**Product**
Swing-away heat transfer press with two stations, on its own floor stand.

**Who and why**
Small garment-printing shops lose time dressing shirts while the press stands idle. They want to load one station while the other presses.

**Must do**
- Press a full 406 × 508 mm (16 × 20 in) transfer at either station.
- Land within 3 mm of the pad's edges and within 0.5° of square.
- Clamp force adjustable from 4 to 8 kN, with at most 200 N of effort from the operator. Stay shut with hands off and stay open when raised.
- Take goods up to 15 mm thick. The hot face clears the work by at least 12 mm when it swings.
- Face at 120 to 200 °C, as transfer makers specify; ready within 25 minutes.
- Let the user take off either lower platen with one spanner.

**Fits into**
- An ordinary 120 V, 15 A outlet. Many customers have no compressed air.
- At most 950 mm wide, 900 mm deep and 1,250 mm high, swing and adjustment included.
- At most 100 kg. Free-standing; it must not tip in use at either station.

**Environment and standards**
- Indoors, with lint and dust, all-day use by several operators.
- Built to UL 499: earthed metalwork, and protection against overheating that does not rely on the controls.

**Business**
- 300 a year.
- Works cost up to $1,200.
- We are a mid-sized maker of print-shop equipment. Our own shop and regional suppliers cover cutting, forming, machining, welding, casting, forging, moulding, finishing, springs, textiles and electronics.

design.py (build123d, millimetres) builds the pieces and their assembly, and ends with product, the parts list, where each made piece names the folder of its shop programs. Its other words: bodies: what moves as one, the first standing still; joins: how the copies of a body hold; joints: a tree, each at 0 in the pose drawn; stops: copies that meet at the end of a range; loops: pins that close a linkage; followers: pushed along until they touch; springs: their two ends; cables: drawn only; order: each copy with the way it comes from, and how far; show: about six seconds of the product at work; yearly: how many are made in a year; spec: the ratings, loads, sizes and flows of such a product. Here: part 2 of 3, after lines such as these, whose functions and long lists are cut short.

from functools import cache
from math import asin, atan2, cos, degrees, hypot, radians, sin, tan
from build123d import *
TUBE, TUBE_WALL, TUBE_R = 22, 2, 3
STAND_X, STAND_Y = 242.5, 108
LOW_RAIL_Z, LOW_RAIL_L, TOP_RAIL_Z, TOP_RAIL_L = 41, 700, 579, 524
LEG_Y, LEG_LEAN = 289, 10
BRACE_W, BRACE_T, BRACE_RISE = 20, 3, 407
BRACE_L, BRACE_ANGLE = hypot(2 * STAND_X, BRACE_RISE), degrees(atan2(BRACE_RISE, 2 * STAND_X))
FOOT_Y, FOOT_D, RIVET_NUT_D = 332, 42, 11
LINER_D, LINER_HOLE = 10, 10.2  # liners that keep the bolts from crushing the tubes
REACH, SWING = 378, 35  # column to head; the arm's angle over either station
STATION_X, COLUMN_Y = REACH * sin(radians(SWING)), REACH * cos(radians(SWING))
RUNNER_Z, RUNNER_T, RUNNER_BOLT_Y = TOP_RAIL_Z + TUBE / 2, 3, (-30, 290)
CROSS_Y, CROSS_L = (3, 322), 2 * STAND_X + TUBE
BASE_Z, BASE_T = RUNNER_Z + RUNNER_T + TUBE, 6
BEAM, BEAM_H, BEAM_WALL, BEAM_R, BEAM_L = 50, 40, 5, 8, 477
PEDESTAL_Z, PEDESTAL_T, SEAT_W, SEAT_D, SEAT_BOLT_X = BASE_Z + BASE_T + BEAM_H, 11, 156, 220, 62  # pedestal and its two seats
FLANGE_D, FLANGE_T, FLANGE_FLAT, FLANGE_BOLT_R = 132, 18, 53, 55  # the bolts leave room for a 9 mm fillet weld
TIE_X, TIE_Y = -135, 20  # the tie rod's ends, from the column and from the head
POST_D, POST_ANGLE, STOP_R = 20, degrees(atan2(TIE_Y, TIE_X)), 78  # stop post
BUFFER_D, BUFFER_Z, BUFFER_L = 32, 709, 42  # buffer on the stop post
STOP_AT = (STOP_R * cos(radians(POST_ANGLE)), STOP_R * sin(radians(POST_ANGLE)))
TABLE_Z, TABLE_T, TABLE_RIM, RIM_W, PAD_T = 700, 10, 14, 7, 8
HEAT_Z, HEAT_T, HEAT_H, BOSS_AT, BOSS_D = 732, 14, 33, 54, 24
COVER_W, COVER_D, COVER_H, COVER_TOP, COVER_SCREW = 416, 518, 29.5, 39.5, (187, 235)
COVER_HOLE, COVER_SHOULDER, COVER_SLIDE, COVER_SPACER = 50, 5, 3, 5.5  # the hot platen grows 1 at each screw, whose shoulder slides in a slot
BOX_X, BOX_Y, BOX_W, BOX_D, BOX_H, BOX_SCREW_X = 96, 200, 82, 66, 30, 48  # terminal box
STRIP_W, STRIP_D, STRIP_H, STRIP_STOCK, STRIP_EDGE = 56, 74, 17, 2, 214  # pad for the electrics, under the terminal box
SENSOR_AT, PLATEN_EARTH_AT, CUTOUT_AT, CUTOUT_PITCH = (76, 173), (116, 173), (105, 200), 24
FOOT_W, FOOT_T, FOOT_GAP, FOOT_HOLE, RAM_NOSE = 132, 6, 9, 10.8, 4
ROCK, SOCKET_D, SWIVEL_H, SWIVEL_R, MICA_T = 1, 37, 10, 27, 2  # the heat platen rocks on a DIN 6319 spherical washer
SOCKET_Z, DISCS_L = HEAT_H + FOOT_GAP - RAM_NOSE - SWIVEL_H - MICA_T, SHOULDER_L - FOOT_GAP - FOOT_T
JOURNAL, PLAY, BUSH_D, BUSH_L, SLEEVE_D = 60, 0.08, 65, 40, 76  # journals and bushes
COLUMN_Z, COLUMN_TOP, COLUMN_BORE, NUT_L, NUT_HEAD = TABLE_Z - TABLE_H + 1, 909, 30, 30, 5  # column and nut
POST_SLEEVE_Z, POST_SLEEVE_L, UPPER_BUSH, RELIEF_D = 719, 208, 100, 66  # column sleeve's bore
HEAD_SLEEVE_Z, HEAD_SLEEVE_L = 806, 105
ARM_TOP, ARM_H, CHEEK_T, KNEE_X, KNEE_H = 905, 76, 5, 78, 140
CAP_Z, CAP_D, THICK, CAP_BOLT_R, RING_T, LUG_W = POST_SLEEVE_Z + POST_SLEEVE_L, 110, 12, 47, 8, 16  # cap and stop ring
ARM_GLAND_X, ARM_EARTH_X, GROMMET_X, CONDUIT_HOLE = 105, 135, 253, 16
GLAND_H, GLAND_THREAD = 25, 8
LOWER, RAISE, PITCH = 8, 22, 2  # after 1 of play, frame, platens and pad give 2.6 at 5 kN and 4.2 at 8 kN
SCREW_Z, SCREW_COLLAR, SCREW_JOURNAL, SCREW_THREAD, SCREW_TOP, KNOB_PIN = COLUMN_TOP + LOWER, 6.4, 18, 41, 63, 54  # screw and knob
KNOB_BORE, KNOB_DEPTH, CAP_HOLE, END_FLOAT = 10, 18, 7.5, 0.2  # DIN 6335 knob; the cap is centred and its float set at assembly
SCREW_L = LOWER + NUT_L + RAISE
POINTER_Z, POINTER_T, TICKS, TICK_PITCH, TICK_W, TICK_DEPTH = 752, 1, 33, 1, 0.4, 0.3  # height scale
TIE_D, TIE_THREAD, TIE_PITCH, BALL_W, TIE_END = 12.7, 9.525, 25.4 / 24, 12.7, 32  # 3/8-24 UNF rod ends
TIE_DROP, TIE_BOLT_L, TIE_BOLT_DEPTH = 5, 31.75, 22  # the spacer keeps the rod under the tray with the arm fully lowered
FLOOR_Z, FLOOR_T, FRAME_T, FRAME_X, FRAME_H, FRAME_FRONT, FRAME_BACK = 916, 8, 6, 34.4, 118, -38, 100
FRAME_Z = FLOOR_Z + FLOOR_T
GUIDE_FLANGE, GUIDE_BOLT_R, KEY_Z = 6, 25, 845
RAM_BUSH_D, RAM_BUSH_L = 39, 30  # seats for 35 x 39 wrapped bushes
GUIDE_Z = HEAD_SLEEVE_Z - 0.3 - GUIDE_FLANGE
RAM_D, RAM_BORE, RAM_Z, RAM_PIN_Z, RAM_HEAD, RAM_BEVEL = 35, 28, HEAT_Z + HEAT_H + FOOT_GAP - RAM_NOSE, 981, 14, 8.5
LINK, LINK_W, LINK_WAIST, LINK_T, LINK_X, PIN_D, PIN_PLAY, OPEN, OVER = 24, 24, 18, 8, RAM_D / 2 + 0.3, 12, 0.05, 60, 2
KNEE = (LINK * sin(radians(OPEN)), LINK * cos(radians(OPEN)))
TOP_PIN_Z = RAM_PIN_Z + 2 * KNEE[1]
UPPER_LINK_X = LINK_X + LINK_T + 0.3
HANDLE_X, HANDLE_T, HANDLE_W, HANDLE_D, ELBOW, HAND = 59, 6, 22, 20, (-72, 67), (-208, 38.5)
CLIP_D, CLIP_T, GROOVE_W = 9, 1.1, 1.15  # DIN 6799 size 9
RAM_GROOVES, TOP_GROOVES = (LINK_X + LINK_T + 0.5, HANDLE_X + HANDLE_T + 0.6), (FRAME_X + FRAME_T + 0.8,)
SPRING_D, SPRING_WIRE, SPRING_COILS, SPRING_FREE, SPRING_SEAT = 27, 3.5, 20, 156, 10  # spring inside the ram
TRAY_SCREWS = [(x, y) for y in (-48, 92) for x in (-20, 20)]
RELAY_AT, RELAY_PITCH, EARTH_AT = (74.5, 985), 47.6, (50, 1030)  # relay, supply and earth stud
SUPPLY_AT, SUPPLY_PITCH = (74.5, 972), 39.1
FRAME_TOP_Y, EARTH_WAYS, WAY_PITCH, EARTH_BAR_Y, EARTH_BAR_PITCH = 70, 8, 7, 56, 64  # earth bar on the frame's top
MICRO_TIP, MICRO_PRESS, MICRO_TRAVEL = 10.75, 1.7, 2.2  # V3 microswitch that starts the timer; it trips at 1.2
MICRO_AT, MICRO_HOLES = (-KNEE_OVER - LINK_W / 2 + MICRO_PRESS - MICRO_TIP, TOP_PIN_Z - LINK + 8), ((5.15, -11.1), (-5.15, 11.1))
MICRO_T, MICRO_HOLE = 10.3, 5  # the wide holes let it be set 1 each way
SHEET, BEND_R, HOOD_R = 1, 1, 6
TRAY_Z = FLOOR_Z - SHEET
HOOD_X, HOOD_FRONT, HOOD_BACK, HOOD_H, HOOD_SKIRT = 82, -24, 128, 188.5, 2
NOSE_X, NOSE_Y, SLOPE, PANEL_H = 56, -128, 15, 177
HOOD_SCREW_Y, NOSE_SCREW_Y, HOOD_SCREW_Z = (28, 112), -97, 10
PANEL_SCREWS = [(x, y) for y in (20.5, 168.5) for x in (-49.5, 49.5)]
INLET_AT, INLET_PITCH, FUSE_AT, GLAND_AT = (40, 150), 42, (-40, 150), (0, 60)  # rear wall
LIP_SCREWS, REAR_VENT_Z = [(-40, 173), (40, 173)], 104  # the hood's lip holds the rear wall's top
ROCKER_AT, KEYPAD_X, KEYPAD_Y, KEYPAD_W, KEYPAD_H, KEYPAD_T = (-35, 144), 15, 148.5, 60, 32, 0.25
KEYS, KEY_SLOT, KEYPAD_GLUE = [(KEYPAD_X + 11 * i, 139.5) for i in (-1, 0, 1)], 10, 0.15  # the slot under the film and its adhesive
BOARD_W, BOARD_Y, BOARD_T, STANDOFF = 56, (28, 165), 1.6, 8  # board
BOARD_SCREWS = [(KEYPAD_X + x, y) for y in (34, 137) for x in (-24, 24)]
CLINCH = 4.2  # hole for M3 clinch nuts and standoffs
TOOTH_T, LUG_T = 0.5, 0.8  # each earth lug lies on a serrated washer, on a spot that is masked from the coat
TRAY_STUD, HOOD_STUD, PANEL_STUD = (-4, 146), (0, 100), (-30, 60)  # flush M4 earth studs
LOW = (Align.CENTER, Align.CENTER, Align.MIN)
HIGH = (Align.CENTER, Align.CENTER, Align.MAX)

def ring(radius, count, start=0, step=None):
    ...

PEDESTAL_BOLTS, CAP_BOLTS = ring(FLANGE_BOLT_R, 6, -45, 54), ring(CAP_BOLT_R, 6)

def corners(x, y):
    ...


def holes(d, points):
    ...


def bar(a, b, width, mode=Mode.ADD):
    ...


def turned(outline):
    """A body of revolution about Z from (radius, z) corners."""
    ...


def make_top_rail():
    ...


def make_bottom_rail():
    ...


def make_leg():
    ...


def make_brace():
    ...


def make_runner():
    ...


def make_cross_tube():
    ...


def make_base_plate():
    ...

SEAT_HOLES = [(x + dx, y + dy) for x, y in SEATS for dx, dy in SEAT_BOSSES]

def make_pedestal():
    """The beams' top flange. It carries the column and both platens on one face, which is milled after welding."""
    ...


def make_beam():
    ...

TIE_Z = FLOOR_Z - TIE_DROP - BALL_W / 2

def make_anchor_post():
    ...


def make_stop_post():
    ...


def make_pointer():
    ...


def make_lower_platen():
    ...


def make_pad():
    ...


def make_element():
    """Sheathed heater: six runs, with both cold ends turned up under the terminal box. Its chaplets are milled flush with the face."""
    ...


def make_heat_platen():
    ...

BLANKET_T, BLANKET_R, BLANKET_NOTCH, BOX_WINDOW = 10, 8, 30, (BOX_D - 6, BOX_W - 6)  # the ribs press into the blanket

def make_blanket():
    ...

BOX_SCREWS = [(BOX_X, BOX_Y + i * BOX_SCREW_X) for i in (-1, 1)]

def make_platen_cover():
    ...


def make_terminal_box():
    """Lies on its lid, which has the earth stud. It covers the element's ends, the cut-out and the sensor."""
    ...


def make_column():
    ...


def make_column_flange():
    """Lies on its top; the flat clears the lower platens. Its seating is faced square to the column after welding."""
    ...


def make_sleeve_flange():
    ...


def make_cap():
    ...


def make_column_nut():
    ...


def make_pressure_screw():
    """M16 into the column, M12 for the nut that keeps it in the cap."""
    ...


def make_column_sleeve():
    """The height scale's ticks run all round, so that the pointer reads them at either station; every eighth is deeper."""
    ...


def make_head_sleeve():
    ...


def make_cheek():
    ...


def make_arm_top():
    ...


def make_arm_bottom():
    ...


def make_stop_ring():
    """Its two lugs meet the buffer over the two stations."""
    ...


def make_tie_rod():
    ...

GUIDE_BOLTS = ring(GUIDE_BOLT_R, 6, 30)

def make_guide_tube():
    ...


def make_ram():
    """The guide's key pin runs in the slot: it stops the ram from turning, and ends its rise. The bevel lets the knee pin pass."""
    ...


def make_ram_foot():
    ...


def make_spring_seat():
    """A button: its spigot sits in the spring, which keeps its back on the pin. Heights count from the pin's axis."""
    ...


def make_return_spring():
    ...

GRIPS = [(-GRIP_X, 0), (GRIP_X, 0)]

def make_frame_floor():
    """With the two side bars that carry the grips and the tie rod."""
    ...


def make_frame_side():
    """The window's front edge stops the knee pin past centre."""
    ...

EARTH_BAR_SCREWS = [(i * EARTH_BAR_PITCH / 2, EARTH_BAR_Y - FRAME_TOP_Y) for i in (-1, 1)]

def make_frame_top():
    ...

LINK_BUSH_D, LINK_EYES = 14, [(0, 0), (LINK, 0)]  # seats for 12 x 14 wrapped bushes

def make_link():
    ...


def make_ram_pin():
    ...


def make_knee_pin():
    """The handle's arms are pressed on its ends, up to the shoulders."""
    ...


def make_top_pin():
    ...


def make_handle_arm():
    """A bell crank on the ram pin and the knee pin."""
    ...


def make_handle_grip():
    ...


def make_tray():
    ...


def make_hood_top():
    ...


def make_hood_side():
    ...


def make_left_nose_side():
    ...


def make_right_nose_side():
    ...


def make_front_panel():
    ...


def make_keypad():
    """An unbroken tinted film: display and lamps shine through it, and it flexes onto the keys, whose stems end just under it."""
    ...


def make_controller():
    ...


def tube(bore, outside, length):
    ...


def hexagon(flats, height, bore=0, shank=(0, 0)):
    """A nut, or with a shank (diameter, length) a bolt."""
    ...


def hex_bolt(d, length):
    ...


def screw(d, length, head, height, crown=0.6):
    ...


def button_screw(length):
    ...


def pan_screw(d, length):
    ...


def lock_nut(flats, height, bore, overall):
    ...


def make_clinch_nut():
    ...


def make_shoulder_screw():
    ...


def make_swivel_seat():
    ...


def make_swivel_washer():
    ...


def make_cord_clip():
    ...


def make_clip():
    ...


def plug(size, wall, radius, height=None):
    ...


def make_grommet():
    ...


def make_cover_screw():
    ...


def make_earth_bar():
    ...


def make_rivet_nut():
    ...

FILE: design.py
def make_levelling_foot():
    with BuildPart() as p:
        add(turned([(0, 0), (FOOT_D / 2, 0), (FOOT_D / 2, 6), (FOOT_D / 2 - 3, 9), (7, 11), (4, 11), (4, 45), (0, 45)]))
        with Locations((0, 0, 11)):
            add(hexagon(13, 7, 6))
    return p.part

def make_star_knob():
    with BuildPart() as p:
        Cylinder(9, 20, align=LOW)
        with BuildSketch(Plane.XY.offset(20)) as s:
            Circle(25)
            holes(32, ring(29.5, 4, 45))
            fillet(s.vertices(), 3)
        extrude(amount=12)
        fillet(p.faces().sort_by(Axis.Z)[-1].edges(), 2)
        Cylinder(KNOB_BORE / 2, KNOB_DEPTH, align=LOW, mode=Mode.SUBTRACT)
        with Locations((0, 0, KNOB_PIN - SCREW_TOP + KNOB_DEPTH)):
            Cylinder(1.5, 30, rotation=(0, 90, 0), mode=Mode.SUBTRACT)
    return p.part


def make_swing_grip():
    return turned([(0, -FLOOR_T), (3, -FLOOR_T), (3, 0), (6, 0), (9.3, 48), (8.5, 50), (5, 51), (0, 51)])


def dowel(d, length):
    return turned([(0, 0), (0.4 * d, 0), (d / 2, d / 10), (d / 2, length - d / 10), (0.4 * d, length), (0, length)])


def make_rod_end():
    with BuildPart() as p:
        Cylinder(12.7, 10.3)
        Cylinder(TIE_THREAD / 2, 49, rotation=(0, 90, 0), align=LOW)
        Sphere(9.18, mode=Mode.SUBTRACT)
    return p.part


def make_rod_ball():
    with BuildPart() as p:
        Sphere(9.15)
        Box(20, 20, BALL_W, mode=Mode.INTERSECT)
        Hole(4.8)
    return p.part


@cache
def make_gland():
    with BuildPart() as p:
        add(turned([(5.1, -GLAND_THREAD), (8, -GLAND_THREAD), (8, 0), (7.6, 0), (7.6, 5.5), (10.6, 5.5), (10.6, 19), (7.6, GLAND_H), (5.1, GLAND_H)]))
        add(hexagon(19, 3.5, 10.2))
    return p.part


RELAY_POSTS = [(x, y, 23) for x, y in corners(14, 21)]  # input plus and minus, load, line
SUPPLY_POSTS = [(7.62 * i, 38, 16) for i in (2, 1, -2, -1, 0)]  # plus, minus, live, neutral, earth


def make_relay():
    with BuildPart() as p:
        Box(45, 58, 20, align=LOW)
        with Locations((0, -RELAY_PITCH / 2, 4), (0, RELAY_PITCH / 2, 4)):
            Box(11, 11, 20, align=LOW, mode=Mode.SUBTRACT)
            Hole(2.25)
        with Locations(*RELAY_POSTS):
            Cylinder(4, 3, align=HIGH)
    return p.part


def make_power_supply():
    with BuildPart() as p:
        Box(51, 62.5, 28, align=LOW)
        with Locations((0, 38, 2)):
            Box(40, 14, 12, align=LOW)
        with Locations(*SUPPLY_POSTS):
            Cylinder(3, 2, align=HIGH)
        with Locations((0, -SUPPLY_PITCH / 2), (0, SUPPLY_PITCH / 2)):
            Cylinder(1.5, 6, align=LOW, mode=Mode.SUBTRACT)
    return p.part


MICRO_TABS = [(-11, -8, 5.15), (-11, 4, 5.15)]


def make_microswitch():
    with BuildPart() as p:
        with BuildSketch():
            RectangleRounded(16, 28, 2)
            holes(3.2, MICRO_HOLES)
        extrude(amount=MICRO_T)
        with Locations(*MICRO_TABS):
            Box(6, 0.8, 4.8)
        with Locations((6, 8, 5.15)):
            Box(9, 2.9, 4.1, mode=Mode.SUBTRACT)
    return p.part


def make_plunger():
    with BuildPart() as p:
        with Locations((4.5, 8, 5.15)):
            Box(MICRO_TIP - 4.5, 2.8, 4, align=(Align.MIN, Align.CENTER, Align.CENTER))
    return p.part


def make_rocker():
    with BuildPart() as p:
        Box(19, 12.7, 11, align=HIGH)
        Box(21, 15, 2, align=LOW)
        with BuildSketch(Plane.XZ):
            Polygon((-8.3, 2), (8.3, 2), (8.3, 5.1), (-8.3, 3), align=None)
        extrude(amount=5, both=True)
        with BuildSketch(Plane.XZ):
            Polygon((-10.1, -SHEET), (-9.5, -7), (9.5, -7), (10.1, -SHEET), align=None)  # spring wings
        extrude(amount=2, both=True)
        with Locations((-3.5, 0, -11), (3.5, 0, -11)):
            Box(0.8, 4.8, 6.1, align=HIGH)
    return p.part


INLET_TABS = [(-6.5, 4, -24), (6.5, 4, -24), (0, -4, -24)]  # live, neutral, earth


def make_inlet():
    with BuildPart() as p:
        with BuildSketch():
            RectangleRounded(53, 32, 5)
            holes(3.4, [(-INLET_PITCH / 2, 0), (INLET_PITCH / 2, 0)])
        extrude(amount=3)
        Box(31.6, 23.6, 20, align=HIGH)
        with Locations((0, 0, 3)):
            Box(29, 21, 20, align=HIGH, mode=Mode.SUBTRACT)
        with Locations(*[(x, y, -17) for x, y, _ in INLET_TABS]):
            Box(5, 1.5, 22)
    return p.part


def make_fuse_holder():
    return turned([(0, -46), (2, -46), (2, -40), (5, -40), (5, -10), (6.35, -10), (6.35, 0), (8.5, 0), (8.5, 3), (7, 3), (7, 12), (0, 12)])


def make_cutout():
    with BuildPart() as p:
        with BuildSketch():
            bar((0, -CUTOUT_PITCH / 2), (0, CUTOUT_PITCH / 2), 8)
            holes(3.2, [(0, -CUTOUT_PITCH / 2), (0, CUTOUT_PITCH / 2)])
        extrude(amount=0.8)
        Cylinder(8, 9, align=LOW)
        with Locations((0, 0, 8)):
            Box(30, 4.8, 0.8)
    return p.part


@cache
def make_lug():
    """M4 ring tongue with its barrel: an earth terminal, or the sensor."""
    with BuildPart() as p:
        add(tube(4.3, 8, 0.8))
        with Locations((3, 0, 0)):
            Box(4, 4, 0.8, align=(Align.MIN, Align.CENTER, Align.MIN))
        with Locations((6, 0, 0)):
            Box(10, 4, 4, align=(Align.MIN, Align.CENTER, Align.MIN))
    return p.part


# ---- Places

def across(x, y=0, z=0):
    """A plate that stands in the head: its X runs back, its Y up, its thickness to the right."""
    return HEAD * Location(Plane((x, y, z), x_dir=(0, 1, 0), z_dir=(1, 0, 0)))


def outward(side, x, y, z):
    return HEAD * Pos(side * x, y, z) * Rot(0, side * 90, 0)


def rear(x, z):
    return HEAD * Pos(x, HOOD_BACK - SHEET, TRAY_Z + z) * Rot(90, 180, 0)


SIDES = (-1, 1)
FLIP = Rot(180, 0, 0)
FLOOR = Rot(0, 0, 90)  # the operator stands at +x; places count from here: X to the operator's right, Y to the rear
HEAD, COLUMN = FLOOR * Pos(-STATION_X, 0, 0), FLOOR * Pos(0, COLUMN_Y, 0)
HEAT, SCREW = HEAD * Pos(0, 0, HEAT_Z), COLUMN * Pos(0, 0, SCREW_Z)
ARM = COLUMN * Rot(0, 0, -90 - SWING)
RING = COLUMN * Rot(0, 0, POST_ANGLE - SWING)
BEAMS = [COLUMN * Pos(0, 0, PEDESTAL_Z - BEAM_H / 2) * Rot(0, 0, -90 + i * SWING) * Rot(90 - 90 * i, 0, 0) for i in SIDES]
TIE = COLUMN * Pos(TIE_X, TIE_Y, TIE_Z) * Rot(0, 0, -90 - SWING)
TIE_ENDS = [TIE, TIE * Pos(REACH, 0, 0) * Rot(0, 0, 180)]
PANEL = HEAD * Pos(0, NOSE_Y, TRAY_Z) * Rot(90 - SLOPE, 0, 0)
BOARD = PANEL * Pos(0, 0, -STANDOFF - BOARD_T)
ROCKER = PANEL * Pos(*ROCKER_AT) * Rot(0, 0, 90)
RELAY, SUPPLY = across(-FRAME_X - FRAME_T, *RELAY_AT) * Rot(0, 180, 0), across(FRAME_X + FRAME_T, *SUPPLY_AT)
MICRO = across(FRAME_X, *MICRO_AT) * FLIP
EARTH_BAR = HEAD * Pos(0, EARTH_BAR_Y, FRAME_Z + FRAME_H + FRAME_T + TOOTH_T)
BOX = HEAT * Pos(BOX_X, BOX_Y, COVER_TOP + BOX_H) * Rot(0, 0, -90) * Rot(0, 180, 0)
STUDS = [rear(*TRAY_STUD) * FLIP, HEAD * Pos(*HOOD_STUD, TRAY_Z + HOOD_H) * FLIP * Rot(0, 0, 90), PANEL * Pos(*PANEL_STUD) * FLIP * Rot(0, 0, -90), BOX]
EARTHS = [across(FRAME_X + FRAME_T, *EARTH_AT), HEAT * Pos(*PLATEN_EARTH_AT, STRIP_H) * Rot(0, 0, 180), ARM * Pos(ARM_EARTH_X, 0, ARM_TOP), *[stud * Pos(0, 0, SHEET) for stud in STUDS]]
LUGS = [place * Pos(0, 0, TOOTH_T) for place in EARTHS] + [EARTHS[1] * Pos(0, 0, TOOTH_T + LUG_T) * Rot(0, 0, -90)]
BOSSES = [HEAT * Pos(x, y, HEAT_H) for x, y in corners(BOSS_AT, BOSS_AT)]
SWIVEL = HEAT * Pos(0, 0, SOCKET_Z + MICA_T)

CAP_PLACES = [ARM * Pos(0, 0, CAP_Z + THICK) * Rot(0, 0, 60 * i) * Pos(CAP_BOLT_R, 0) for i in range(6)]
HOOD_SCREWS = [outward(i, x, y, TRAY_Z + HOOD_SCREW_Z) for i in SIDES for x, y in ((NOSE_X, NOSE_SCREW_Y), *[(HOOD_X, y) for y in HOOD_SCREW_Y])] + \
              [rear(*point) * Pos(0, 0, SHEET) for point in LIP_SCREWS]
INLET_SCREWS = [rear(*INLET_AT) * Pos(i * INLET_PITCH / 2, 0) for i in SIDES]
SENSOR = HEAT * Pos(*SENSOR_AT, STRIP_H) * Rot(0, 0, 90)
CUTOUT = HEAT * Pos(*CUTOUT_AT, STRIP_H) * Rot(0, 0, 90)
GLANDS = [rear(*GLAND_AT), ARM * Pos(ARM_GLAND_X, 0, ARM_TOP), BOX * Pos(0, -BOX_D / 2, BOX_H / 2) * Rot(90, 0, 0)]
GROMMET = ARM * Pos(GROMMET_X, 0, ARM_TOP - ARM_H)

LEGS = [Pos(0, STAND_Y, (LOW_RAIL_Z + TOP_RAIL_Z) / 2) * Rot(0, 0, turn) * Pos(0, -LEG_Y, 0) * Rot(-LEG_LEAN, 0, 0) for turn in (0, 180)]
CROSSES = [FLOOR * leg * Rot(90, 0, 0) * Pos(0, 0, TUBE / 2) for leg in LEGS]
BRACE_BOLTS = [cross * Pos(x, y, BRACE_T * (2 if x * y > 0 else 1)) for cross in CROSSES for x, y in corners(STAND_X, BRACE_RISE / 2)]
FEET = [FLOOR * Pos(x, STAND_Y + y) for x, y in corners(STAND_X, FOOT_Y)]
RUNNER_BOLTS = [FLOOR * Pos(i * STAND_X, y, RUNNER_Z) for y in RUNNER_BOLT_Y for i in SIDES]
SEAT_BOLTS = [COLUMN * Pos(x, y, PEDESTAL_Z) * FLIP for x, y in SEAT_HOLES]
FLANGE = COLUMN * Pos(0, 0, PEDESTAL_Z + PEDESTAL_T + FLANGE_T)
FLANGE_BOLTS = [FLANGE * Pos(x, y) for x, y in PEDESTAL_BOLTS]
LINKS = [across(x, 0, RAM_PIN_Z) * Rot(0, 0, 90 - OPEN) for x in (-LINK_X - LINK_T, LINK_X)] + \
        [across(x, 0, TOP_PIN_Z) * Rot(0, 0, OPEN - 90) for x in (-UPPER_LINK_X - LINK_T, UPPER_LINK_X)]
PINS = [(0, RAM_PIN_Z, RAM_GROOVES), (KNEE[0], RAM_PIN_Z + KNEE[1], ()), (0, TOP_PIN_Z, TOP_GROOVES)]

if __name__ == "__main__":
    top_rail, bottom_rail, leg, brace, runner, cross_tube = make_top_rail(), make_bottom_rail(), make_leg(), make_brace(), make_runner(), make_cross_tube()
    beam, lower_platen, pad, cheek, spring_seat = make_beam(), make_lower_platen(), make_pad(), make_cheek(), make_spring_seat()
    frame_side, link, handle_arm, hood_side = make_frame_side(), make_link(), make_handle_arm(), make_hood_side()
    tube_plug, m6_nut, m8_washer, m10_washer = plug(TUBE, TUBE_WALL, TUBE_R), lock_nut(10, 5.2, 6, 7), tube(8.4, 16, 1.6), tube(10.5, 20, 2)
    liner, clinch_nut, rod_nut = FLIP * tube(6.4, LINER_D, TUBE - TUBE_WALL), FLIP * make_clinch_nut(), hexagon(14.3, 5.8, TIE_THREAD)
    assembly = Compound(children=[
        *[FLOOR * Pos(i * STAND_X, STAND_Y, LOW_RAIL_Z) * bottom_rail for i in SIDES],  # Bottom rail
        *[FLOOR * Pos(i * STAND_X, 0, 0) * place * leg for i in SIDES for place in LEGS],  # Leg
        *[FLOOR * Pos(i * STAND_X, STAND_Y, TOP_RAIL_Z) * top_rail for i in SIDES],  # Top rail
        *[FLOOR * Pos(x, STAND_Y + y, z) * Rot(-90 if y > 0 else 90, 0, 0) * tube_plug for z, length in ((LOW_RAIL_Z, LOW_RAIL_L), (TOP_RAIL_Z, TOP_RAIL_L)) for x, y in corners(STAND_X, length / 2)],  # Tube plug
        *[place * Pos(0, 0, LOW_RAIL_Z - TUBE / 2) * make_rivet_nut() for place in FEET],  # Rivet nut
        *[place * make_levelling_foot() for place in FEET],  # Levelling foot
        *[cross * Pos(0, 0, BRACE_T * (i > 0)) * Rot(0, 0, i * BRACE_ANGLE) * brace for i in SIDES for cross in CROSSES],  # Brace
        *[cross * Pos(i * STAND_X, i * BRACE_RISE / 2) * tube(6.4, 17, BRACE_T) for cross in CROSSES for i in SIDES],  # Brace washer
        *[cross * Pos(x, y) * liner for cross in CROSSES for x, y in corners(STAND_X, BRACE_RISE / 2)],  # Liner
        *[place * liner for place in RUNNER_BOLTS],  # Liner
        *[place * button_screw(35) for place in BRACE_BOLTS],  # Brace bolt
        *[cross * Pos(x, y, -TUBE) * FLIP * m6_nut for cross in CROSSES for x, y in corners(STAND_X, BRACE_RISE / 2)],  # Brace nut
        *[cross * Pos(0, 0, 2 * BRACE_T) * button_screw(16) for cross in CROSSES],  # Crossing bolt
        *[cross * FLIP * m6_nut for cross in CROSSES],  # Crossing nut
        *[FLOOR * Pos(i * STAND_X, 0, RUNNER_Z) * runner for i in SIDES],  # Runner
        *[FLOOR * Pos(0, y, BASE_Z - TUBE / 2) * cross_tube for y in CROSS_Y],  # Cross tube
        *[FLOOR * Pos(i * CROSS_L / 2, y, BASE_Z - TUBE / 2) * Rot(0, 90 * i, 0) * tube_plug for y in CROSS_Y for i in SIDES],  # Tube plug
        COLUMN * Pos(0, 0, BASE_Z) * make_base_plate(),  # Base plate-1
        *[place * beam for place in BEAMS],  # Beam
        *[place * Pos(BEAM_L, 0, 0) * Rot(0, 90, 0) * plug(BEAM, BEAM_WALL, BEAM_R, BEAM_H) for place in BEAMS],  # Beam plug
        COLUMN * Pos(0, 0, PEDESTAL_Z) * make_pedestal(),  # Pedestal-1
        COLUMN * Pos(TIE_X, TIE_Y, BASE_Z) * make_anchor_post(),  # Anchor post-1
        COLUMN * Pos(*STOP_AT, BASE_Z) * make_stop_post(),  # Stop post-1
        COLUMN * Pos(*STOP_AT, BUFFER_Z) * tube(0.97 * POST_D, BUFFER_D, BUFFER_L),  # Buffer-1
        COLUMN * Pos(*STOP_AT, POINTER_Z) * Rot(0, 0, POST_ANGLE + 180) * make_pointer(),  # Pointer-1
        COLUMN * Pos(*STOP_AT, POINTER_Z + POINTER_T) * hex_bolt(6, 12),  # Pointer bolt-1
        *[place * Pos(0, 0, -TUBE) * FLIP * hex_bolt(6, 35) for place in RUNNER_BOLTS],  # Base bolt
        *[place * Pos(0, 0, RUNNER_T) * m6_nut for place in RUNNER_BOLTS],  # Base nut
        *[FLOOR * Pos(i * STATION_X, 0, TABLE_Z) * FLIP * lower_platen for i in SIDES],  # Lower platen
        *[FLOOR * Pos(i * STATION_X, 0, TABLE_Z) * pad for i in SIDES],  # Pad
        *[place * m8_washer for place in SEAT_BOLTS],  # Seat washer
        *[place * Pos(0, 0, 1.6) * hex_bolt(8, 25) for place in SEAT_BOLTS],  # Seat bolt
        COLUMN * Pos(0, 0, COLUMN_Z) * make_column(),  # Column-1
        FLANGE * Rot(0, 180, 0) * make_column_flange(),  # Column flange-1
        COLUMN * Pos(0, 0, COLUMN_TOP) * make_column_nut(),  # Column nut-1
        *[place * m10_washer for place in FLANGE_BOLTS],  # Flange washer
        *[place * Pos(0, 0, 2) * hex_bolt(10, 30) for place in FLANGE_BOLTS],  # Flange bolt
        SCREW * make_pressure_screw(),  # Pressure screw-1
        SCREW * Pos(0, 0, -SCREW_L - 2) * tube(8.4, 24, 2),  # End washer-1
        SCREW * Pos(0, 0, -SCREW_L - 2) * FLIP * hex_bolt(8, 16),  # End bolt-1
        *[SCREW * Pos(0, 0, SCREW_COLLAR + z) * tube(15.9, 25.4, 0.8) for z in (0, 2.8)],  # Screw race
        SCREW * Pos(0, 0, SCREW_COLLAR + 0.8) * tube(15.9, 25.4, 2),  # Screw bearing-1
        COLUMN * Pos(0, 0, CAP_Z + THICK + END_FLOAT) * tube(13, 24, 2.5),  # Uplift washer-1
        COLUMN * Pos(0, 0, CAP_Z + THICK + END_FLOAT + 2.5) * lock_nut(18, 10.8, 12, 14.4),  # Uplift nut-1
        SCREW * Pos(0, 0, SCREW_TOP - KNOB_DEPTH) * make_star_knob(),  # Star knob-1
        SCREW * Pos(-9, 0, KNOB_PIN) * Rot(0, 90, 0) * dowel(3.06, 18),  # Knob pin-1
        ARM * Pos(0, 0, POST_SLEEVE_Z) * make_column_sleeve(),  # Column sleeve-1
        ARM * Pos(REACH, 0, HEAD_SLEEVE_Z) * make_head_sleeve(),  # Head sleeve-1
        *[ARM * Pos(0, y, ARM_TOP) * Rot(90, 0, 0) * cheek for y in (-SLEEVE_D / 2, SLEEVE_D / 2 + CHEEK_T)],  # Cheek
        ARM * Pos(0, 0, ARM_TOP - CHEEK_T) * make_arm_top(),  # Arm top-1
        ARM * Pos(0, 0, ARM_TOP - ARM_H) * make_arm_bottom(),  # Arm bottom-1
        GROMMET * make_grommet(),  # Grommet-1
        RING * Pos(0, 0, POST_SLEEVE_Z) * make_stop_ring(),  # Stop ring-1
        ARM * Pos(0, 0, CAP_Z - THICK) * make_sleeve_flange(),  # Sleeve flange-1
        ARM * Pos(0, 0, CAP_Z) * make_cap(),  # Cap-1
        *[place * tube(6.4, 12, 1.6) for place in CAP_PLACES[1:]],  # Cap washer
        CAP_PLACES[0] * make_cord_clip(),  # Cord clip-1
        *[place * Pos(0, 0, 1.6) * hex_bolt(6, 25) for place in CAP_PLACES],  # Cap bolt
        *[ARM * Pos(x, 0, z) * tube(JOURNAL, BUSH_D + 0.09, BUSH_L) for x, z in ((0, POST_SLEEVE_Z), (0, POST_SLEEVE_Z + UPPER_BUSH), (REACH, HEAD_SLEEVE_Z), (REACH, HEAD_SLEEVE_Z + HEAD_SLEEVE_L - BUSH_L))],  # Sleeve bush
        *[HEAD * Pos(0, 0, FLOOR_Z - z) * tube(JOURNAL, 85, 1) for z in (5, 1)],  # Head race
        HEAD * Pos(0, 0, FLOOR_Z - 4) * tube(JOURNAL, 85, 3),  # Head bearing-1
        TIE * Pos(REACH / 2, 0, 0) * Rot(0, 90, 0) * make_tie_rod(),  # Tie rod-1
        *[end * make_rod_end() for end in TIE_ENDS],  # Rod end
        *[end * make_rod_ball() for end in TIE_ENDS],  # Rod ball
        *[end * Pos(TIE_END, 0, 0) * Rot(0, -90, 0) * rod_nut for end in TIE_ENDS],  # Rod nut
        HEAD * Pos(TIE_X, TIE_Y, FRAME_Z) * rod_nut,  # Rod nut-3
        *[end * Rot(turn, 0, 0) * Pos(0, 0, BALL_W / 2) * hex_bolt(TIE_THREAD, TIE_BOLT_L) for end, turn in zip(TIE_ENDS, (0, 180))],  # Rod bolt
        TIE_ENDS[1] * Pos(0, 0, BALL_W / 2) * tube(9.7, 14, TIE_DROP),  # Rod washer-1
        HEAD * Pos(0, 0, GUIDE_Z) * make_guide_tube(),  # Guide tube-1
        *[HEAD * Pos(0, 0, z) * tube(RAM_D, RAM_BUSH_D + 0.08, RAM_BUSH_L) for z in (GUIDE_Z, FLOOR_Z - RAM_BUSH_L)],  # Ram bush
        across(-27.5, 0, KEY_Z) * dowel(PIN_D, 55),  # Key pin-1
        HEAD * Pos(0, 0, RAM_Z) * make_ram(),  # Ram-1
        HEAD * Pos(0, 0, RAM_Z + RAM_NOSE) * make_ram_foot(),  # Ram foot-1
        *[HEAD * Pos(0, 0, z) * Rot(turn, 0, 0) * spring_seat for z, turn in ((KEY_Z, 0), (RAM_PIN_Z, 180))],  # Spring seat
        HEAD * Pos(0, 0, KEY_Z + SPRING_SEAT) * make_return_spring(),  # Return spring-1
        HEAD * Pos(0, 0, FLOOR_Z) * make_frame_floor(),  # Frame floor-1
        *[across(x, 0, FRAME_Z) * frame_side for x in (-FRAME_X - FRAME_T, FRAME_X)],  # Frame side
        HEAD * Pos(0, FRAME_TOP_Y, FRAME_Z + FRAME_H) * make_frame_top(),  # Frame top-1
        *[HEAD * Pos(x, y, FRAME_Z) * screw(5, 16, 8.5, 5, 0.9) for x, y in GUIDE_BOLTS],  # Guide bolt
        *[HEAD * Pos(x, y, FRAME_Z) * make_swing_grip() for x, y in GRIPS],  # Swing grip
        *[place * link for place in LINKS],  # Link
        *[place * Pos(*eye) * tube(PIN_D, LINK_BUSH_D + 0.06, LINK_T) for place in LINKS for eye in LINK_EYES],  # Link bush
        across(0, 0, RAM_PIN_Z) * make_ram_pin(),  # Ram pin-1
        across(0, KNEE[0], RAM_PIN_Z + KNEE[1]) * make_knee_pin(),  # Knee pin-1
        across(0, 0, TOP_PIN_Z) * make_top_pin(),  # Top pin-1
        *[across(i * (x + GROOVE_W / 2) - CLIP_T / 2, y, z) * make_clip() for y, z, grooves in PINS for x in grooves for i in SIDES],  # Clip
        *[across(x, 0, RAM_PIN_Z) * handle_arm for x in (-HANDLE_X - HANDLE_T, HANDLE_X)],  # Handle arm
        across(0, HAND[0], RAM_PIN_Z + HAND[1]) * make_handle_grip(),  # Handle grip-1
        *[outward(i, HANDLE_X + HANDLE_T, HAND[0], RAM_PIN_Z + HAND[1]) * button_screw(20) for i in SIDES],  # Handle screw
        HEAT * make_heat_platen(),  # Heat platen-1
        HEAT * make_element(),  # Element-1
        HEAT * Pos(0, 0, COVER_TOP - SHEET - BLANKET_T) * make_blanket(),  # Blanket-1
        HEAT * Pos(0, 0, COVER_TOP) * make_platen_cover(),  # Platen cover-1
        *[HEAT * Pos(x, y, HEAT_H) * tube(5.3, 12, COVER_SPACER) for x, y in corners(*COVER_SCREW)],  # Cover spacer
        *[HEAT * Pos(x, y, HEAT_H) * make_cover_screw() for x, y in corners(*COVER_SCREW)],  # Cover screw
        HEAT * Pos(0, 0, SOCKET_Z) * tube(24, 36, MICA_T),  # Mica washer-1
        SWIVEL * make_swivel_seat(),  # Swivel seat-1
        SWIVEL * make_swivel_washer(),  # Swivel washer-1
        *[place * Pos(0, 0, FOOT_GAP + FOOT_T) * tube(10.2, 20, DISCS_L) for place in BOSSES],  # Disc springs
        *[place * make_shoulder_screw() for place in BOSSES],  # Platen bolt
        BOX * make_terminal_box(),  # Terminal box-1
        *[HEAT * Pos(x, y, COVER_TOP + SHEET) * tube(3.2, 6, 0.4) for x, y in BOX_SCREWS],  # Box washer
        *[HEAT * Pos(x, y, COVER_TOP + SHEET + 0.4) * pan_screw(3, 5) for x, y in BOX_SCREWS],  # Box screw

        *[HEAT * Pos(x, y, COVER_TOP - SHEET) * clinch_nut for x, y in BOX_SCREWS],  # Cover nut
        CUTOUT * make_cutout(),  # Thermal cut-out-1
        *[CUTOUT * Pos(0, i * CUTOUT_PITCH / 2, 0.8) * pan_screw(3, 8) for i in SIDES],  # Cut-out screw
        SENSOR * make_lug(),  # Sensor-1
        SENSOR * Pos(0, 0, 0.8) * pan_screw(4, 8),  # Sensor screw-1
        *[place * make_lug() for place in LUGS],  # Earth lug
        *[place * tube(4.3, 8, TOOTH_T) for place in EARTHS],  # Tooth washer
        *[EARTH_BAR * Pos(x, 0, -TOOTH_T) * tube(4.3, 8, TOOTH_T) for x, _ in EARTH_BAR_SCREWS],  # Tooth washer

        EARTH_BAR * make_earth_bar(),  # Earth bar-1
        *[EARTH_BAR * Pos(x, 0, 9) * pan_screw(4, 16) for x, _ in EARTH_BAR_SCREWS],  # Bar screw
        *[LUGS[i] * Pos(0, 0, LUG_T) * pan_screw(4, 8) for i in (0, -1, 2)],  # Earth screw
        *[place * turned([(0, 0), (2, 0), (2, 8), (0, 8)]) for place in STUDS],  # Earth stud
        *[place * Pos(0, 0, LUG_T) * hexagon(7, 3.2, 4) for place in LUGS[3:7]],  # Earth nut
        *[place * make_gland() for place in GLANDS],  # Gland
        *[place * Pos(0, 0, -SHEET) * FLIP * hexagon(19, 3, 16) for place in GLANDS[::2]],  # Gland nut
        HEAD * Pos(0, 0, TRAY_Z) * make_tray(),  # Tray-1
        *[HEAD * Pos(x, y, TRAY_Z) * FLIP * pan_screw(4, 8) for x, y in TRAY_SCREWS],  # Tray screw
        rear(*INLET_AT) * make_inlet(),  # Mains inlet-1
        *[place * Pos(0, 0, 3) * pan_screw(3, 6) for place in INLET_SCREWS],  # Inlet screw
        *[place * Pos(0, 0, -SHEET) * clinch_nut for place in INLET_SCREWS],  # Inlet nut
        rear(*FUSE_AT) * make_fuse_holder(),  # Fuse holder-1
        rear(*FUSE_AT) * Pos(0, 0, -SHEET) * FLIP * hexagon(17.5, 4, 12.7),  # Fuse nut-1
        RELAY * make_relay(),  # Relay-1
        *[RELAY * Pos(0, i * RELAY_PITCH / 2, 4) * pan_screw(4, 10) for i in SIDES],  # Relay screw
        SUPPLY * make_power_supply(),  # Power supply-1
        *[SUPPLY * Pos(0, i * SUPPLY_PITCH / 2, -FRAME_T) * FLIP * screw(3, 10, 5.5, 3, 0.9) for i in SIDES],  # Supply screw
        MICRO * make_microswitch(),  # Microswitch-1
        MICRO * make_plunger(),  # Microswitch plunger-1
        *[MICRO * Pos(*hole, -FRAME_T) * FLIP * tube(3.2, 7, 0.5) for hole in MICRO_HOLES],  # Microswitch washer
        *[MICRO * Pos(*hole, -FRAME_T - 0.5) * FLIP * pan_screw(3, 20) for hole in MICRO_HOLES],  # Microswitch screw
        *[MICRO * Pos(*hole, MICRO_T) * hexagon(5.5, 2.4, 3) for hole in MICRO_HOLES],  # Microswitch nut
        HEAD * Pos(0, 0, TRAY_Z) * make_hood_top(),  # Hood top-1
        *[across(x, 0, TRAY_Z) * hood_side for x in (-HOOD_X, HOOD_X - SHEET)],  # Hood side
        across(-NOSE_X, 0, TRAY_Z) * make_left_nose_side(),  # Left nose side-1
        across(NOSE_X, 0, TRAY_Z) * make_right_nose_side(),  # Right nose side-1
        *[place * pan_screw(3, 5) for place in HOOD_SCREWS],  # Hood screw
        *[place * Pos(0, 0, -2 * SHEET) * clinch_nut for place in HOOD_SCREWS],  # Tray nut
        PANEL * Pos(0, 0, -SHEET) * make_front_panel(),  # Front panel-1
        PANEL * Pos(0, 0, KEYPAD_GLUE) * make_keypad(),  # Keypad-1
        *[PANEL * Pos(x, y) * pan_screw(3, 5) for x, y in PANEL_SCREWS],  # Panel screw
        *[PANEL * Pos(x, y, -2 * SHEET) * clinch_nut for x, y in PANEL_SCREWS],  # Nose nut
        *[PANEL * Pos(x, y) * FLIP * tube(3, CLINCH, STANDOFF) for x, y in BOARD_SCREWS],  # Standoff
        BOARD * make_controller(),  # Controller-1
        *[BOARD * Pos(x, y) * FLIP * pan_screw(3, 6) for x, y in BOARD_SCREWS],  # Board screw
        ROCKER * make_rocker(),  # Rocker switch-1
    ])


# ---- The product

BLACK, ZINC, DARK = "black paint", "zinc steel", "blackened steel"
S235, S355, DC01, FREE, ALLOY = "mild steel S235", "structural steel S355", "steel DC01", "free-cutting steel 11SMnPb30", "alloy steel 42CrMo4"
MADE = {
    **dict.fromkeys(["Top rail", "Bottom rail", "Leg", "Brace", "Cross tube", "Sleeve flange", "Cap", "Frame top", "Handle arm"], (S235, BLACK)),
    **dict.fromkeys(["Runner", "Base plate", "Beam", "Pedestal", "Anchor post", "Stop post", "Stop ring", "Column sleeve", "Head sleeve", "Cheek", "Arm top", "Arm bottom", "Frame floor", "Frame side"], (S355, BLACK)),
    **dict.fromkeys(["Column", "Column flange", "Column nut", "Guide tube", "Ram", "Ram foot"], (S355, DARK)),
    **dict.fromkeys(["Tray", "Hood top", "Hood side", "Left nose side", "Right nose side", "Front panel"], (DC01, BLACK)),
    **dict.fromkeys(["Platen cover", "Terminal box"], (DC01, "#3c3c3c paint")),
    **dict.fromkeys(["Ram pin", "Knee pin", "Top pin", "Pressure screw"], (ALLOY, DARK)),
    **dict.fromkeys(["Lower platen", "Heat platen"], ("aluminium A356", "aluminium")),
    "Link": (S355, ZINC), "Pointer": (DC01, ZINC), "Spring seat": (FREE, ZINC), "Tie rod": (FREE, DARK), "Return spring": ("spring steel", "steel"),
    "Handle grip": ("aluminium 6061-T6", "aluminium"),
    "Pad": ("silicone", "#898989 rubber"),  # closed-cell silicone sponge
    "Blanket": ("felt", "white felt"),  # mineral-fibre mat for 500 C
    "Keypad": ("PET", "clear grey plastic"), "Controller": ("FR4", "black plastic"),
}
STANDARD = {
    "ISO7380 M6x35": ["Brace bolt"], "ISO7380 M6x16": ["Crossing bolt"], "ISO7380 M6x20": ["Handle screw"], "ISO4762 M3x10": ["Supply screw"], "ISO4762 M5x16": ["Guide bolt"],
    "ISO4017 M6x12": ["Pointer bolt"], "ISO4017 M6x25": ["Cap bolt"], "ISO4017 M6x35": ["Base bolt"], "ISO4017 M8x16": ["End bolt"],
    "ISO4017 M8x25": ["Seat bolt"], "ISO4017 M10x30": ["Flange bolt"],
    "ISO7040 M6": ["Brace nut", "Crossing nut", "Base nut"], "ISO7040 M12": ["Uplift nut"], "ISO4032 M3": ["Microswitch nut"], "ISO4032 M4": ["Earth nut"],
    "ISO7089 M3": ["Microswitch washer"], "ISO7089 M6": ["Cap washer"], "ISO7089 M8": ["Seat washer"], "ISO7089 M10": ["Flange washer"], "ISO7089 M12": ["Uplift washer"],
    "ISO7045 M3x5": ["Box screw", "Hood screw", "Panel screw"], "ISO7045 M3x6": ["Board screw", "Inlet screw"], "ISO7045 M3x8": ["Cut-out screw"], "ISO7045 M3x20": ["Microswitch screw"],
    "ISO7045 M4x8": ["Sensor screw", "Earth screw", "Tray screw"], "ISO7045 M4x10": ["Relay screw"], "ISO7045 M4x16": ["Bar screw"],
    "CLINCH M3": ["Cover nut", "Inlet nut", "Tray nut", "Nose nut"], "STUD M4x8": ["Earth stud"], "STANDOFF M3x8": ["Standoff"],
    "ISO2338 12x55": ["Key pin"], "DIN6799 9": ["Clip"],
}


def thread(male, d, pitch, start, end):
    return [{"male": male, "d": d, "pitch": pitch, "from": start, "to": end}]


def unit(name, finish, material, grams, threads=()):
    return {"bought": name, "finish": finish, "material": material, "grams": grams, "threads": list(threads)}


ROD_END, MICROSWITCH, SPHERICAL = "male rod end, 3/8 in bore, 3/8-24", "V3 microswitch 5 A", "spherical washer with seat DIN 6319 C21 / D23.2"
UNITS = {
    "Tube plug": unit("ribbed plug for 22 x 22 x 2 tube", "black plastic", "LDPE", 3),
    "Beam plug": unit("ribbed plug for 50 x 40 x 5 tube", "black plastic", "LDPE", 11),
    "Rivet nut": unit("blind rivet nut M8", ZINC, "steel", 5, thread(False, 8, 1.25, (0, 0, -1.5), (0, 0, 14))),
    "Levelling foot": unit("levelling foot 42, M8", ZINC, "steel", 90, thread(True, 8, 1.25, (0, 0, 18), (0, 0, 45))),
    "Brace washer": unit("thick washer DIN 7349 M6", ZINC, "steel", 5),
    "Liner": unit("spacer tube 6.4 x 10 x 20", ZINC, "steel", 7),
    "Buffer": unit("polyurethane sleeve 32 x 42, 90 Shore A, for a 20 rod", "black rubber", "TPU", 25),
    "Cord clip": unit("cushioned P-clip 10, M6", ZINC, "steel", 6),  # keeps the detachable cord, which isn't drawn, off the platen
    "Knob pin": unit("slotted spring pin ISO 8752 3 x 18", DARK, "spring steel", 0.7),
    "Tooth washer": unit("serrated lock washer DIN 6798 A M4", ZINC, "spring steel", 0.1),
    "Box washer": unit("serrated lock washer DIN 6798 A M3", ZINC, "spring steel", 0.05),
    "Rod washer": unit("rod end spacer 3/8 in bore, 14 x 5", ZINC, "steel", 3),
    "Grommet": unit("push-in silicone grommet, bore 10, for a 16 hole in 5 plate", "black rubber", "silicone", 2),
    "Cover screw": unit("pan head shoulder screw M4 x 9, shoulder 5 x 7", "steel", "stainless steel 304", 3, thread(True, 4, 0.7, (0, 0, 0), (0, 0, -9))),
    "Cover spacer": unit("steatite spacer 5.3 x 12 x 5.5", "white plastic", "ceramic", 1.4),
    "Earth bar": unit("eight-way brass earth terminal bar", "brass", "brass C360", 45),
    "Mica washer": unit("mica washer 24 x 36 x 2", "grey plastic", "mica", 2.5),
    "Swivel seat": unit(SPHERICAL, DARK, "case-hardening steel 16MnCr5", 28),
    "Swivel washer": unit(SPHERICAL, DARK, "case-hardening steel 16MnCr5", 24),
    "Disc springs": unit("six disc springs DIN 2093 C20 in series, 6.9 free, 215 N at 5", DARK, "spring steel", 6),
    "Platen bolt": unit("shoulder screw ISO 7379 10 x 20, M8", "steel", "alloy steel 42CrMo4", 27, thread(True, 8, 1.25, (0, 0, 0), (0, 0, -13))),
    "Gland": unit("nickel-plated brass cable gland M16 x 1.5, silicone seal", "steel", "brass C360", 24, thread(True, 16, 1.5, (0, 0, 0), (0, 0, -GLAND_THREAD))),
    "Gland nut": unit("brass gland lock nut M16 x 1.5", "steel", "brass C360", 3, thread(False, 16, 1.5, (0, 0, 0), (0, 0, 3))),
    "End washer": unit("wide washer DIN 9021 M8", ZINC, "steel", 6),
    "Screw race": unit("thrust washer 5/8 x 1 in", "steel", "bearing steel 100Cr6", 2),
    "Screw bearing": unit("needle thrust cage 5/8 x 1 in", "steel", "bearing steel 100Cr6", 4),
    "Head race": unit("thrust washer AS 6085", "steel", "bearing steel 100Cr6", 22),
    "Head bearing": unit("needle thrust cage AXK 6085", "steel", "bearing steel 100Cr6", 33),
    "Sleeve bush": unit("wrapped bronze bush 60 x 65 x 40", "bronze", "phosphor bronze", 170),
    "Ram bush": unit("PTFE-lined wrapped bronze bush 35 x 39 x 30", "bronze", "phosphor bronze", 60),
    "Link bush": unit("PTFE-lined wrapped bronze bush 12 x 14 x 8", "bronze", "phosphor bronze", 3),
    "Star knob": unit("star knob DIN 6335 50 with steel hub, bore 10", "black plastic", "bakelite", 45),
    "Swing grip": unit("tapered grip 18 x 51, M6 stud", "black plastic", "bakelite", 18, thread(True, 6, 1, (0, 0, 0), (0, 0, -FLOOR_T))),
    "Rod end": unit(ROD_END, ZINC, "steel", 40, thread(True, TIE_THREAD, TIE_PITCH, (18, 0, 0), (49, 0, 0))),
    "Rod ball": unit(ROD_END, "steel", "bearing steel 100Cr6", 14),
    "Rod nut": unit("jam nut 3/8-24", ZINC, "steel", 5, thread(False, TIE_THREAD, TIE_PITCH, (0, 0, 0), (0, 0, 5.8))),
    "Rod bolt": unit("hexagon bolt 3/8-24 x 1 1/4", ZINC, "steel", 25, thread(True, TIE_THREAD, TIE_PITCH, (0, 0, 0), (0, 0, -TIE_BOLT_L))),
    "Element": unit("sheathed tubular heating element 120 V 1500 W, with chaplets", "steel", "stainless steel 304", 620),
    "Thermal cut-out": unit("ceramic one-shot thermal cut-out 250 C 16 A", "white plastic", "ceramic", 8),
    "Sensor": unit("ring-lug temperature sensor NTC 100k, 300 C", "steel", "stainless steel 304", 1.2),
    "Earth lug": unit("nickel-plated high-temperature earth ring terminal M4", "steel", "steel", 1),
    "Mains inlet": unit("mains inlet IEC 60320 C20 16 A", "black plastic", "PA6-GF30 V0", 18),
    "Fuse holder": unit("panel fuse holder with 15 A time-delay ceramic fuse 6.3 x 32, type MDA", "black plastic", "bakelite", 16, thread(True, 12.7, TIE_PITCH, (0, 0, 0), (0, 0, -10))),
    "Fuse nut": unit("panel nut 1/2-24", ZINC, "steel", 4, thread(False, 12.7, TIE_PITCH, (0, 0, 0), (0, 0, 4))),
    "Relay": unit("solid-state relay 50 A, input 3-32 V DC", "black plastic", "PBT-GF30 V0", 90),
    "Power supply": unit("enclosed power supply 120 V to 5 V 15 W, 62.5 x 51 x 28, internally fused", "aluminium", "aluminium 5052-H32", 130,
                         [t for y in (-SUPPLY_PITCH / 2, SUPPLY_PITCH / 2) for t in thread(False, 3, 0.5, (0, y, 0), (0, y, 6))]),
    "Rocker switch": unit("snap-in rocker switch 16 A 125 V, cut-out 19.2 x 12.9", "black plastic", "PA6 V0", 5),
    "Microswitch": unit(MICROSWITCH, "black plastic", "PBT-GF30 V0", 6),
    "Microswitch plunger": unit(MICROSWITCH, "red plastic", "PBT-GF30 V0", 0.2),
}
pieces = {name: {"folder": name.lower().replace(" ", "_"), "material": material, "finish": finish} for name, (material, finish) in MADE.items()}
pieces |= {name: {"bought": standard} | ({"finish": ZINC} if "7380" in standard else {}) for standard, names in STANDARD.items() for name in names} | UNITS
pieces["Pressure screw"]["threads"] = thread(True, 16, PITCH, (0, 0, -SCREW_L), (0, 0, -4)) + thread(True, 12, 1.75, (0, 0, SCREW_JOURNAL + 3), (0, 0, SCREW_THREAD))
pieces["Column nut"]["threads"] = thread(False, 16, PITCH, (0, 0, -NUT_L), (0, 0, 0))


def n(name, *numbers):
    return [f"{name}-{i}" for i in numbers or [1]]


def every(name, count):
    return n(name, *range(1, count + 1))


def ones(*names):
    return [f"{name}-1" for name in names]


def at(place, *point):
    return list((place * Pos(*point or (0, 0, 0))).position)


def way(place, *direction):
    return list(Vector(at(place, *direction or (0, 0, 1))) - place.position)


def put(copies, direction=(0, 0, 1), travel=40):
    return {"put": [copies] if isinstance(copies, str) else copies, "from": list(direction), "travel": travel}


def slip(copies, *moves):
    return {"put": [copies] if isinstance(copies, str) else copies, "path": [list(move) for move in moves]}


def group(name, steps, *arrival):
    return [{"group": name, "steps": steps}, put("@" + name, *arrival)]


def joined(how, piece, others):
    return [[piece, other, how] for other in others]


UP, DOWN, LEFT, RIGHT, FRONT, BACK = (0, 0, 1), (0, 0, -1), (0, -1, 0), (0, 1, 0), (1, 0, 0), (-1, 0, 0)

bodies = {  # a needle cage turns at half speed between its washers; each goes with one side
    "frame": [],
    "screw": ones("Pressure screw", "End washer", "End bolt", "Screw race", "Screw bearing", "Uplift washer", "Uplift nut", "Star knob", "Knob pin"),
    "arm": ones("Column sleeve", "Head sleeve", "Arm top", "Arm bottom", "Grommet", "Stop ring", "Sleeve flange", "Cap", "Cord clip", "Head race")
    + every("Cheek", 2) + every("Cap bolt", 6) + every("Cap washer", 5) + every("Sleeve bush", 4) + ["Screw race-2", "Gland-2", "Earth lug-3", "Tooth washer-3", "Earth screw-3"],
    "rod": ones("Tie rod") + every("Rod end", 2) + every("Rod nut", 2),
    "head": ones("Guide tube", "Key pin", "Spring seat", "Return spring", "Head bearing", "Frame floor", "Frame top", "Rod washer", "Tray", "Mains inlet", "Fuse holder",
                 "Fuse nut", "Relay", "Power supply", "Earth bar", "Microswitch", "Earth screw", "Gland", "Gland nut", "Hood top", "Left nose side", "Right nose side",
                 "Front panel", "Keypad", "Controller", "Rocker switch", "Top pin")
    + ["Head race-2", "Rod ball-2", "Rod bolt-2", "Rod nut-3"] + n("Clip", 5, 6) + n("Earth lug", 1, 4, 5, 6) + n("Tooth washer", 1, 4, 5, 6, 8, 9)
    + [copy for name, count in {"Frame side": 2, "Guide bolt": 6, "Swing grip": 2, "Tray screw": 4, "Inlet screw": 2, "Inlet nut": 2, "Relay screw": 2, "Supply screw": 2,
                                "Microswitch screw": 2, "Microswitch washer": 2, "Microswitch nut": 2, "Hood side": 2, "Hood screw": 8, "Tray nut": 8, "Panel screw": 4, "Nose nut": 4, "Standoff": 4,
                                "Board screw": 4, "Ram bush": 2, "Bar screw": 2, "Earth stud": 3, "Earth nut": 3}.items() for copy in every(name, count)],
    "ram": ones("Ram", "Ram foot", "Ram pin", "Swivel washer") + ["Spring seat-2"] + every("Clip", 4) + every("Disc springs", 4),
    "platen": ones("Heat platen", "Element", "Blanket", "Platen cover", "Terminal box", "Thermal cut-out", "Sensor", "Sensor screw", "Mica washer", "Swivel seat")
    + n("Earth lug", 2, 7, 8) + n("Tooth washer", 2, 7) + ["Earth screw-2", "Earth stud-4", "Earth nut-4", "Gland-3", "Gland nut-2"]
    + every("Cover screw", 4) + every("Cover spacer", 4) + every("Platen bolt", 4) + every("Box screw", 2) + every("Box washer", 2) + every("Cover nut", 2) + every("Cut-out screw", 2),
    "handle": ones("Handle grip", "Knee pin") + every("Handle arm", 2) + every("Handle screw", 2),
    **{f"link {i}": n("Link", i) + n("Link bush", 2 * i - 1, 2 * i) for i in range(1, 5)},
    "plunger": ones("Microswitch plunger"),
}

# The end bolt, guide bolts, handle screws, microswitch nuts, swing grips and the anchor post's bolt also take thread-locking adhesive
# The platen cover is earthed from the terminal box, through its screws' serrated washers and clinch nuts
# The faces where column, lower platens, base and stand bolt together are kept bare, so that metal bonds them
joins = [  # frames are MIG welded, the hood TIG welded
    *[[f"{rail}-{(i + 1) // 2}", f"Leg-{i}", "weld"] for rail in ("Bottom rail", "Top rail") for i in range(1, 5)],
    *[[f"{tube_name}-{2 - i % 2}", f"Tube plug-{first + i}", "press"] for tube_name, first in (("Bottom rail", 0), ("Top rail", 4)) for i in range(1, 5)],
    *[[f"Cross tube-{(i + 1) // 2}", f"Tube plug-{8 + i}", "press"] for i in range(1, 5)],
    *[[f"Bottom rail-{2 - i % 2}", f"Rivet nut-{i}", "crimp"] for i in range(1, 5)],
    *[[f"Runner-{i}", f"Cross tube-{j}", "weld"] for i in (1, 2) for j in (1, 2)],
    *joined("weld", "Base plate-1", every("Cross tube", 2) + every("Beam", 2) + ones("Anchor post", "Stop post")),
    *joined("weld", "Pedestal-1", every("Beam", 2) + ones("Anchor post", "Stop post")), ["Beam-1", "Beam-2", "weld"],
    *[[f"{a}-{i}", f"{b}-{i}", how] for a, b, how in (("Beam", "Beam plug", "press"), ("Pad", "Lower platen", "rests")) for i in (1, 2)],
    *joined("weld", "Column-1", ones("Column flange", "Column nut")), ["Knob pin-1", "Pressure screw-1", "press"],
    *joined("weld", "Column sleeve-1", every("Cheek", 2) + ones("Arm top", "Arm bottom", "Stop ring", "Sleeve flange")),
    *joined("weld", "Head sleeve-1", every("Cheek", 2) + ones("Arm top", "Arm bottom")),
    *joined("weld", "Arm top-1", every("Cheek", 2)), *joined("weld", "Arm bottom-1", every("Cheek", 2)), ["Arm bottom-1", "Grommet-1", "press"],
    *joined("press", "Column sleeve-1", n("Sleeve bush", 1, 2)), *joined("press", "Head sleeve-1", n("Sleeve bush", 3, 4)),
    ["Key pin-1", "Guide tube-1", "press"],  # m6 in H7, a light drive fit; the head sleeve keeps it in
    ["Heat platen-1", "Element-1", "overmould"],  # cast in
    ["Ram-1", "Ram foot-1", "weld"], *joined("press", "Guide tube-1", every("Ram bush", 2)), ["Stop post-1", "Buffer-1", "press"], ["Terminal box-1", "Earth stud-4", "press"],
    *joined("press", "Platen cover-1", every("Cover nut", 2)), *joined("press", "Tray-1", every("Tray nut", 8) + every("Inlet nut", 2) + n("Earth stud", 1)),
    *joined("press", "Left nose side-1", n("Nose nut", 1, 3)), *joined("press", "Right nose side-1", n("Nose nut", 2, 4)), ["Hood top-1", "Earth stud-2", "press"],
    *joined("weld", "Frame floor-1", every("Frame side", 2)), *joined("weld", "Frame top-1", every("Frame side", 2)),
    *[[f"Link-{(i + 1) // 2}", f"Link bush-{i}", "press"] for i in range(1, 9)],
    *joined("press", "Knee pin-1", every("Handle arm", 2)),
    *joined("weld", "Hood top-1", every("Hood side", 2) + ones("Left nose side", "Right nose side")),
    *joined("press", "Front panel-1", every("Standoff", 4) + n("Earth stud", 3)), ["Keypad-1", "Front panel-1", "glue"], ["Rocker switch-1", "Front panel-1", "snap"],
]

COLUMN_AXIS, RAM_PIN, KNEE_PIN, TOP_PIN = at(COLUMN, 0, 0, CAP_Z), *[at(HEAD, 0, y, z) for y, z, _ in PINS]
TURNS = [360 * mm / PITCH for mm in (-LOWER, RAISE)]
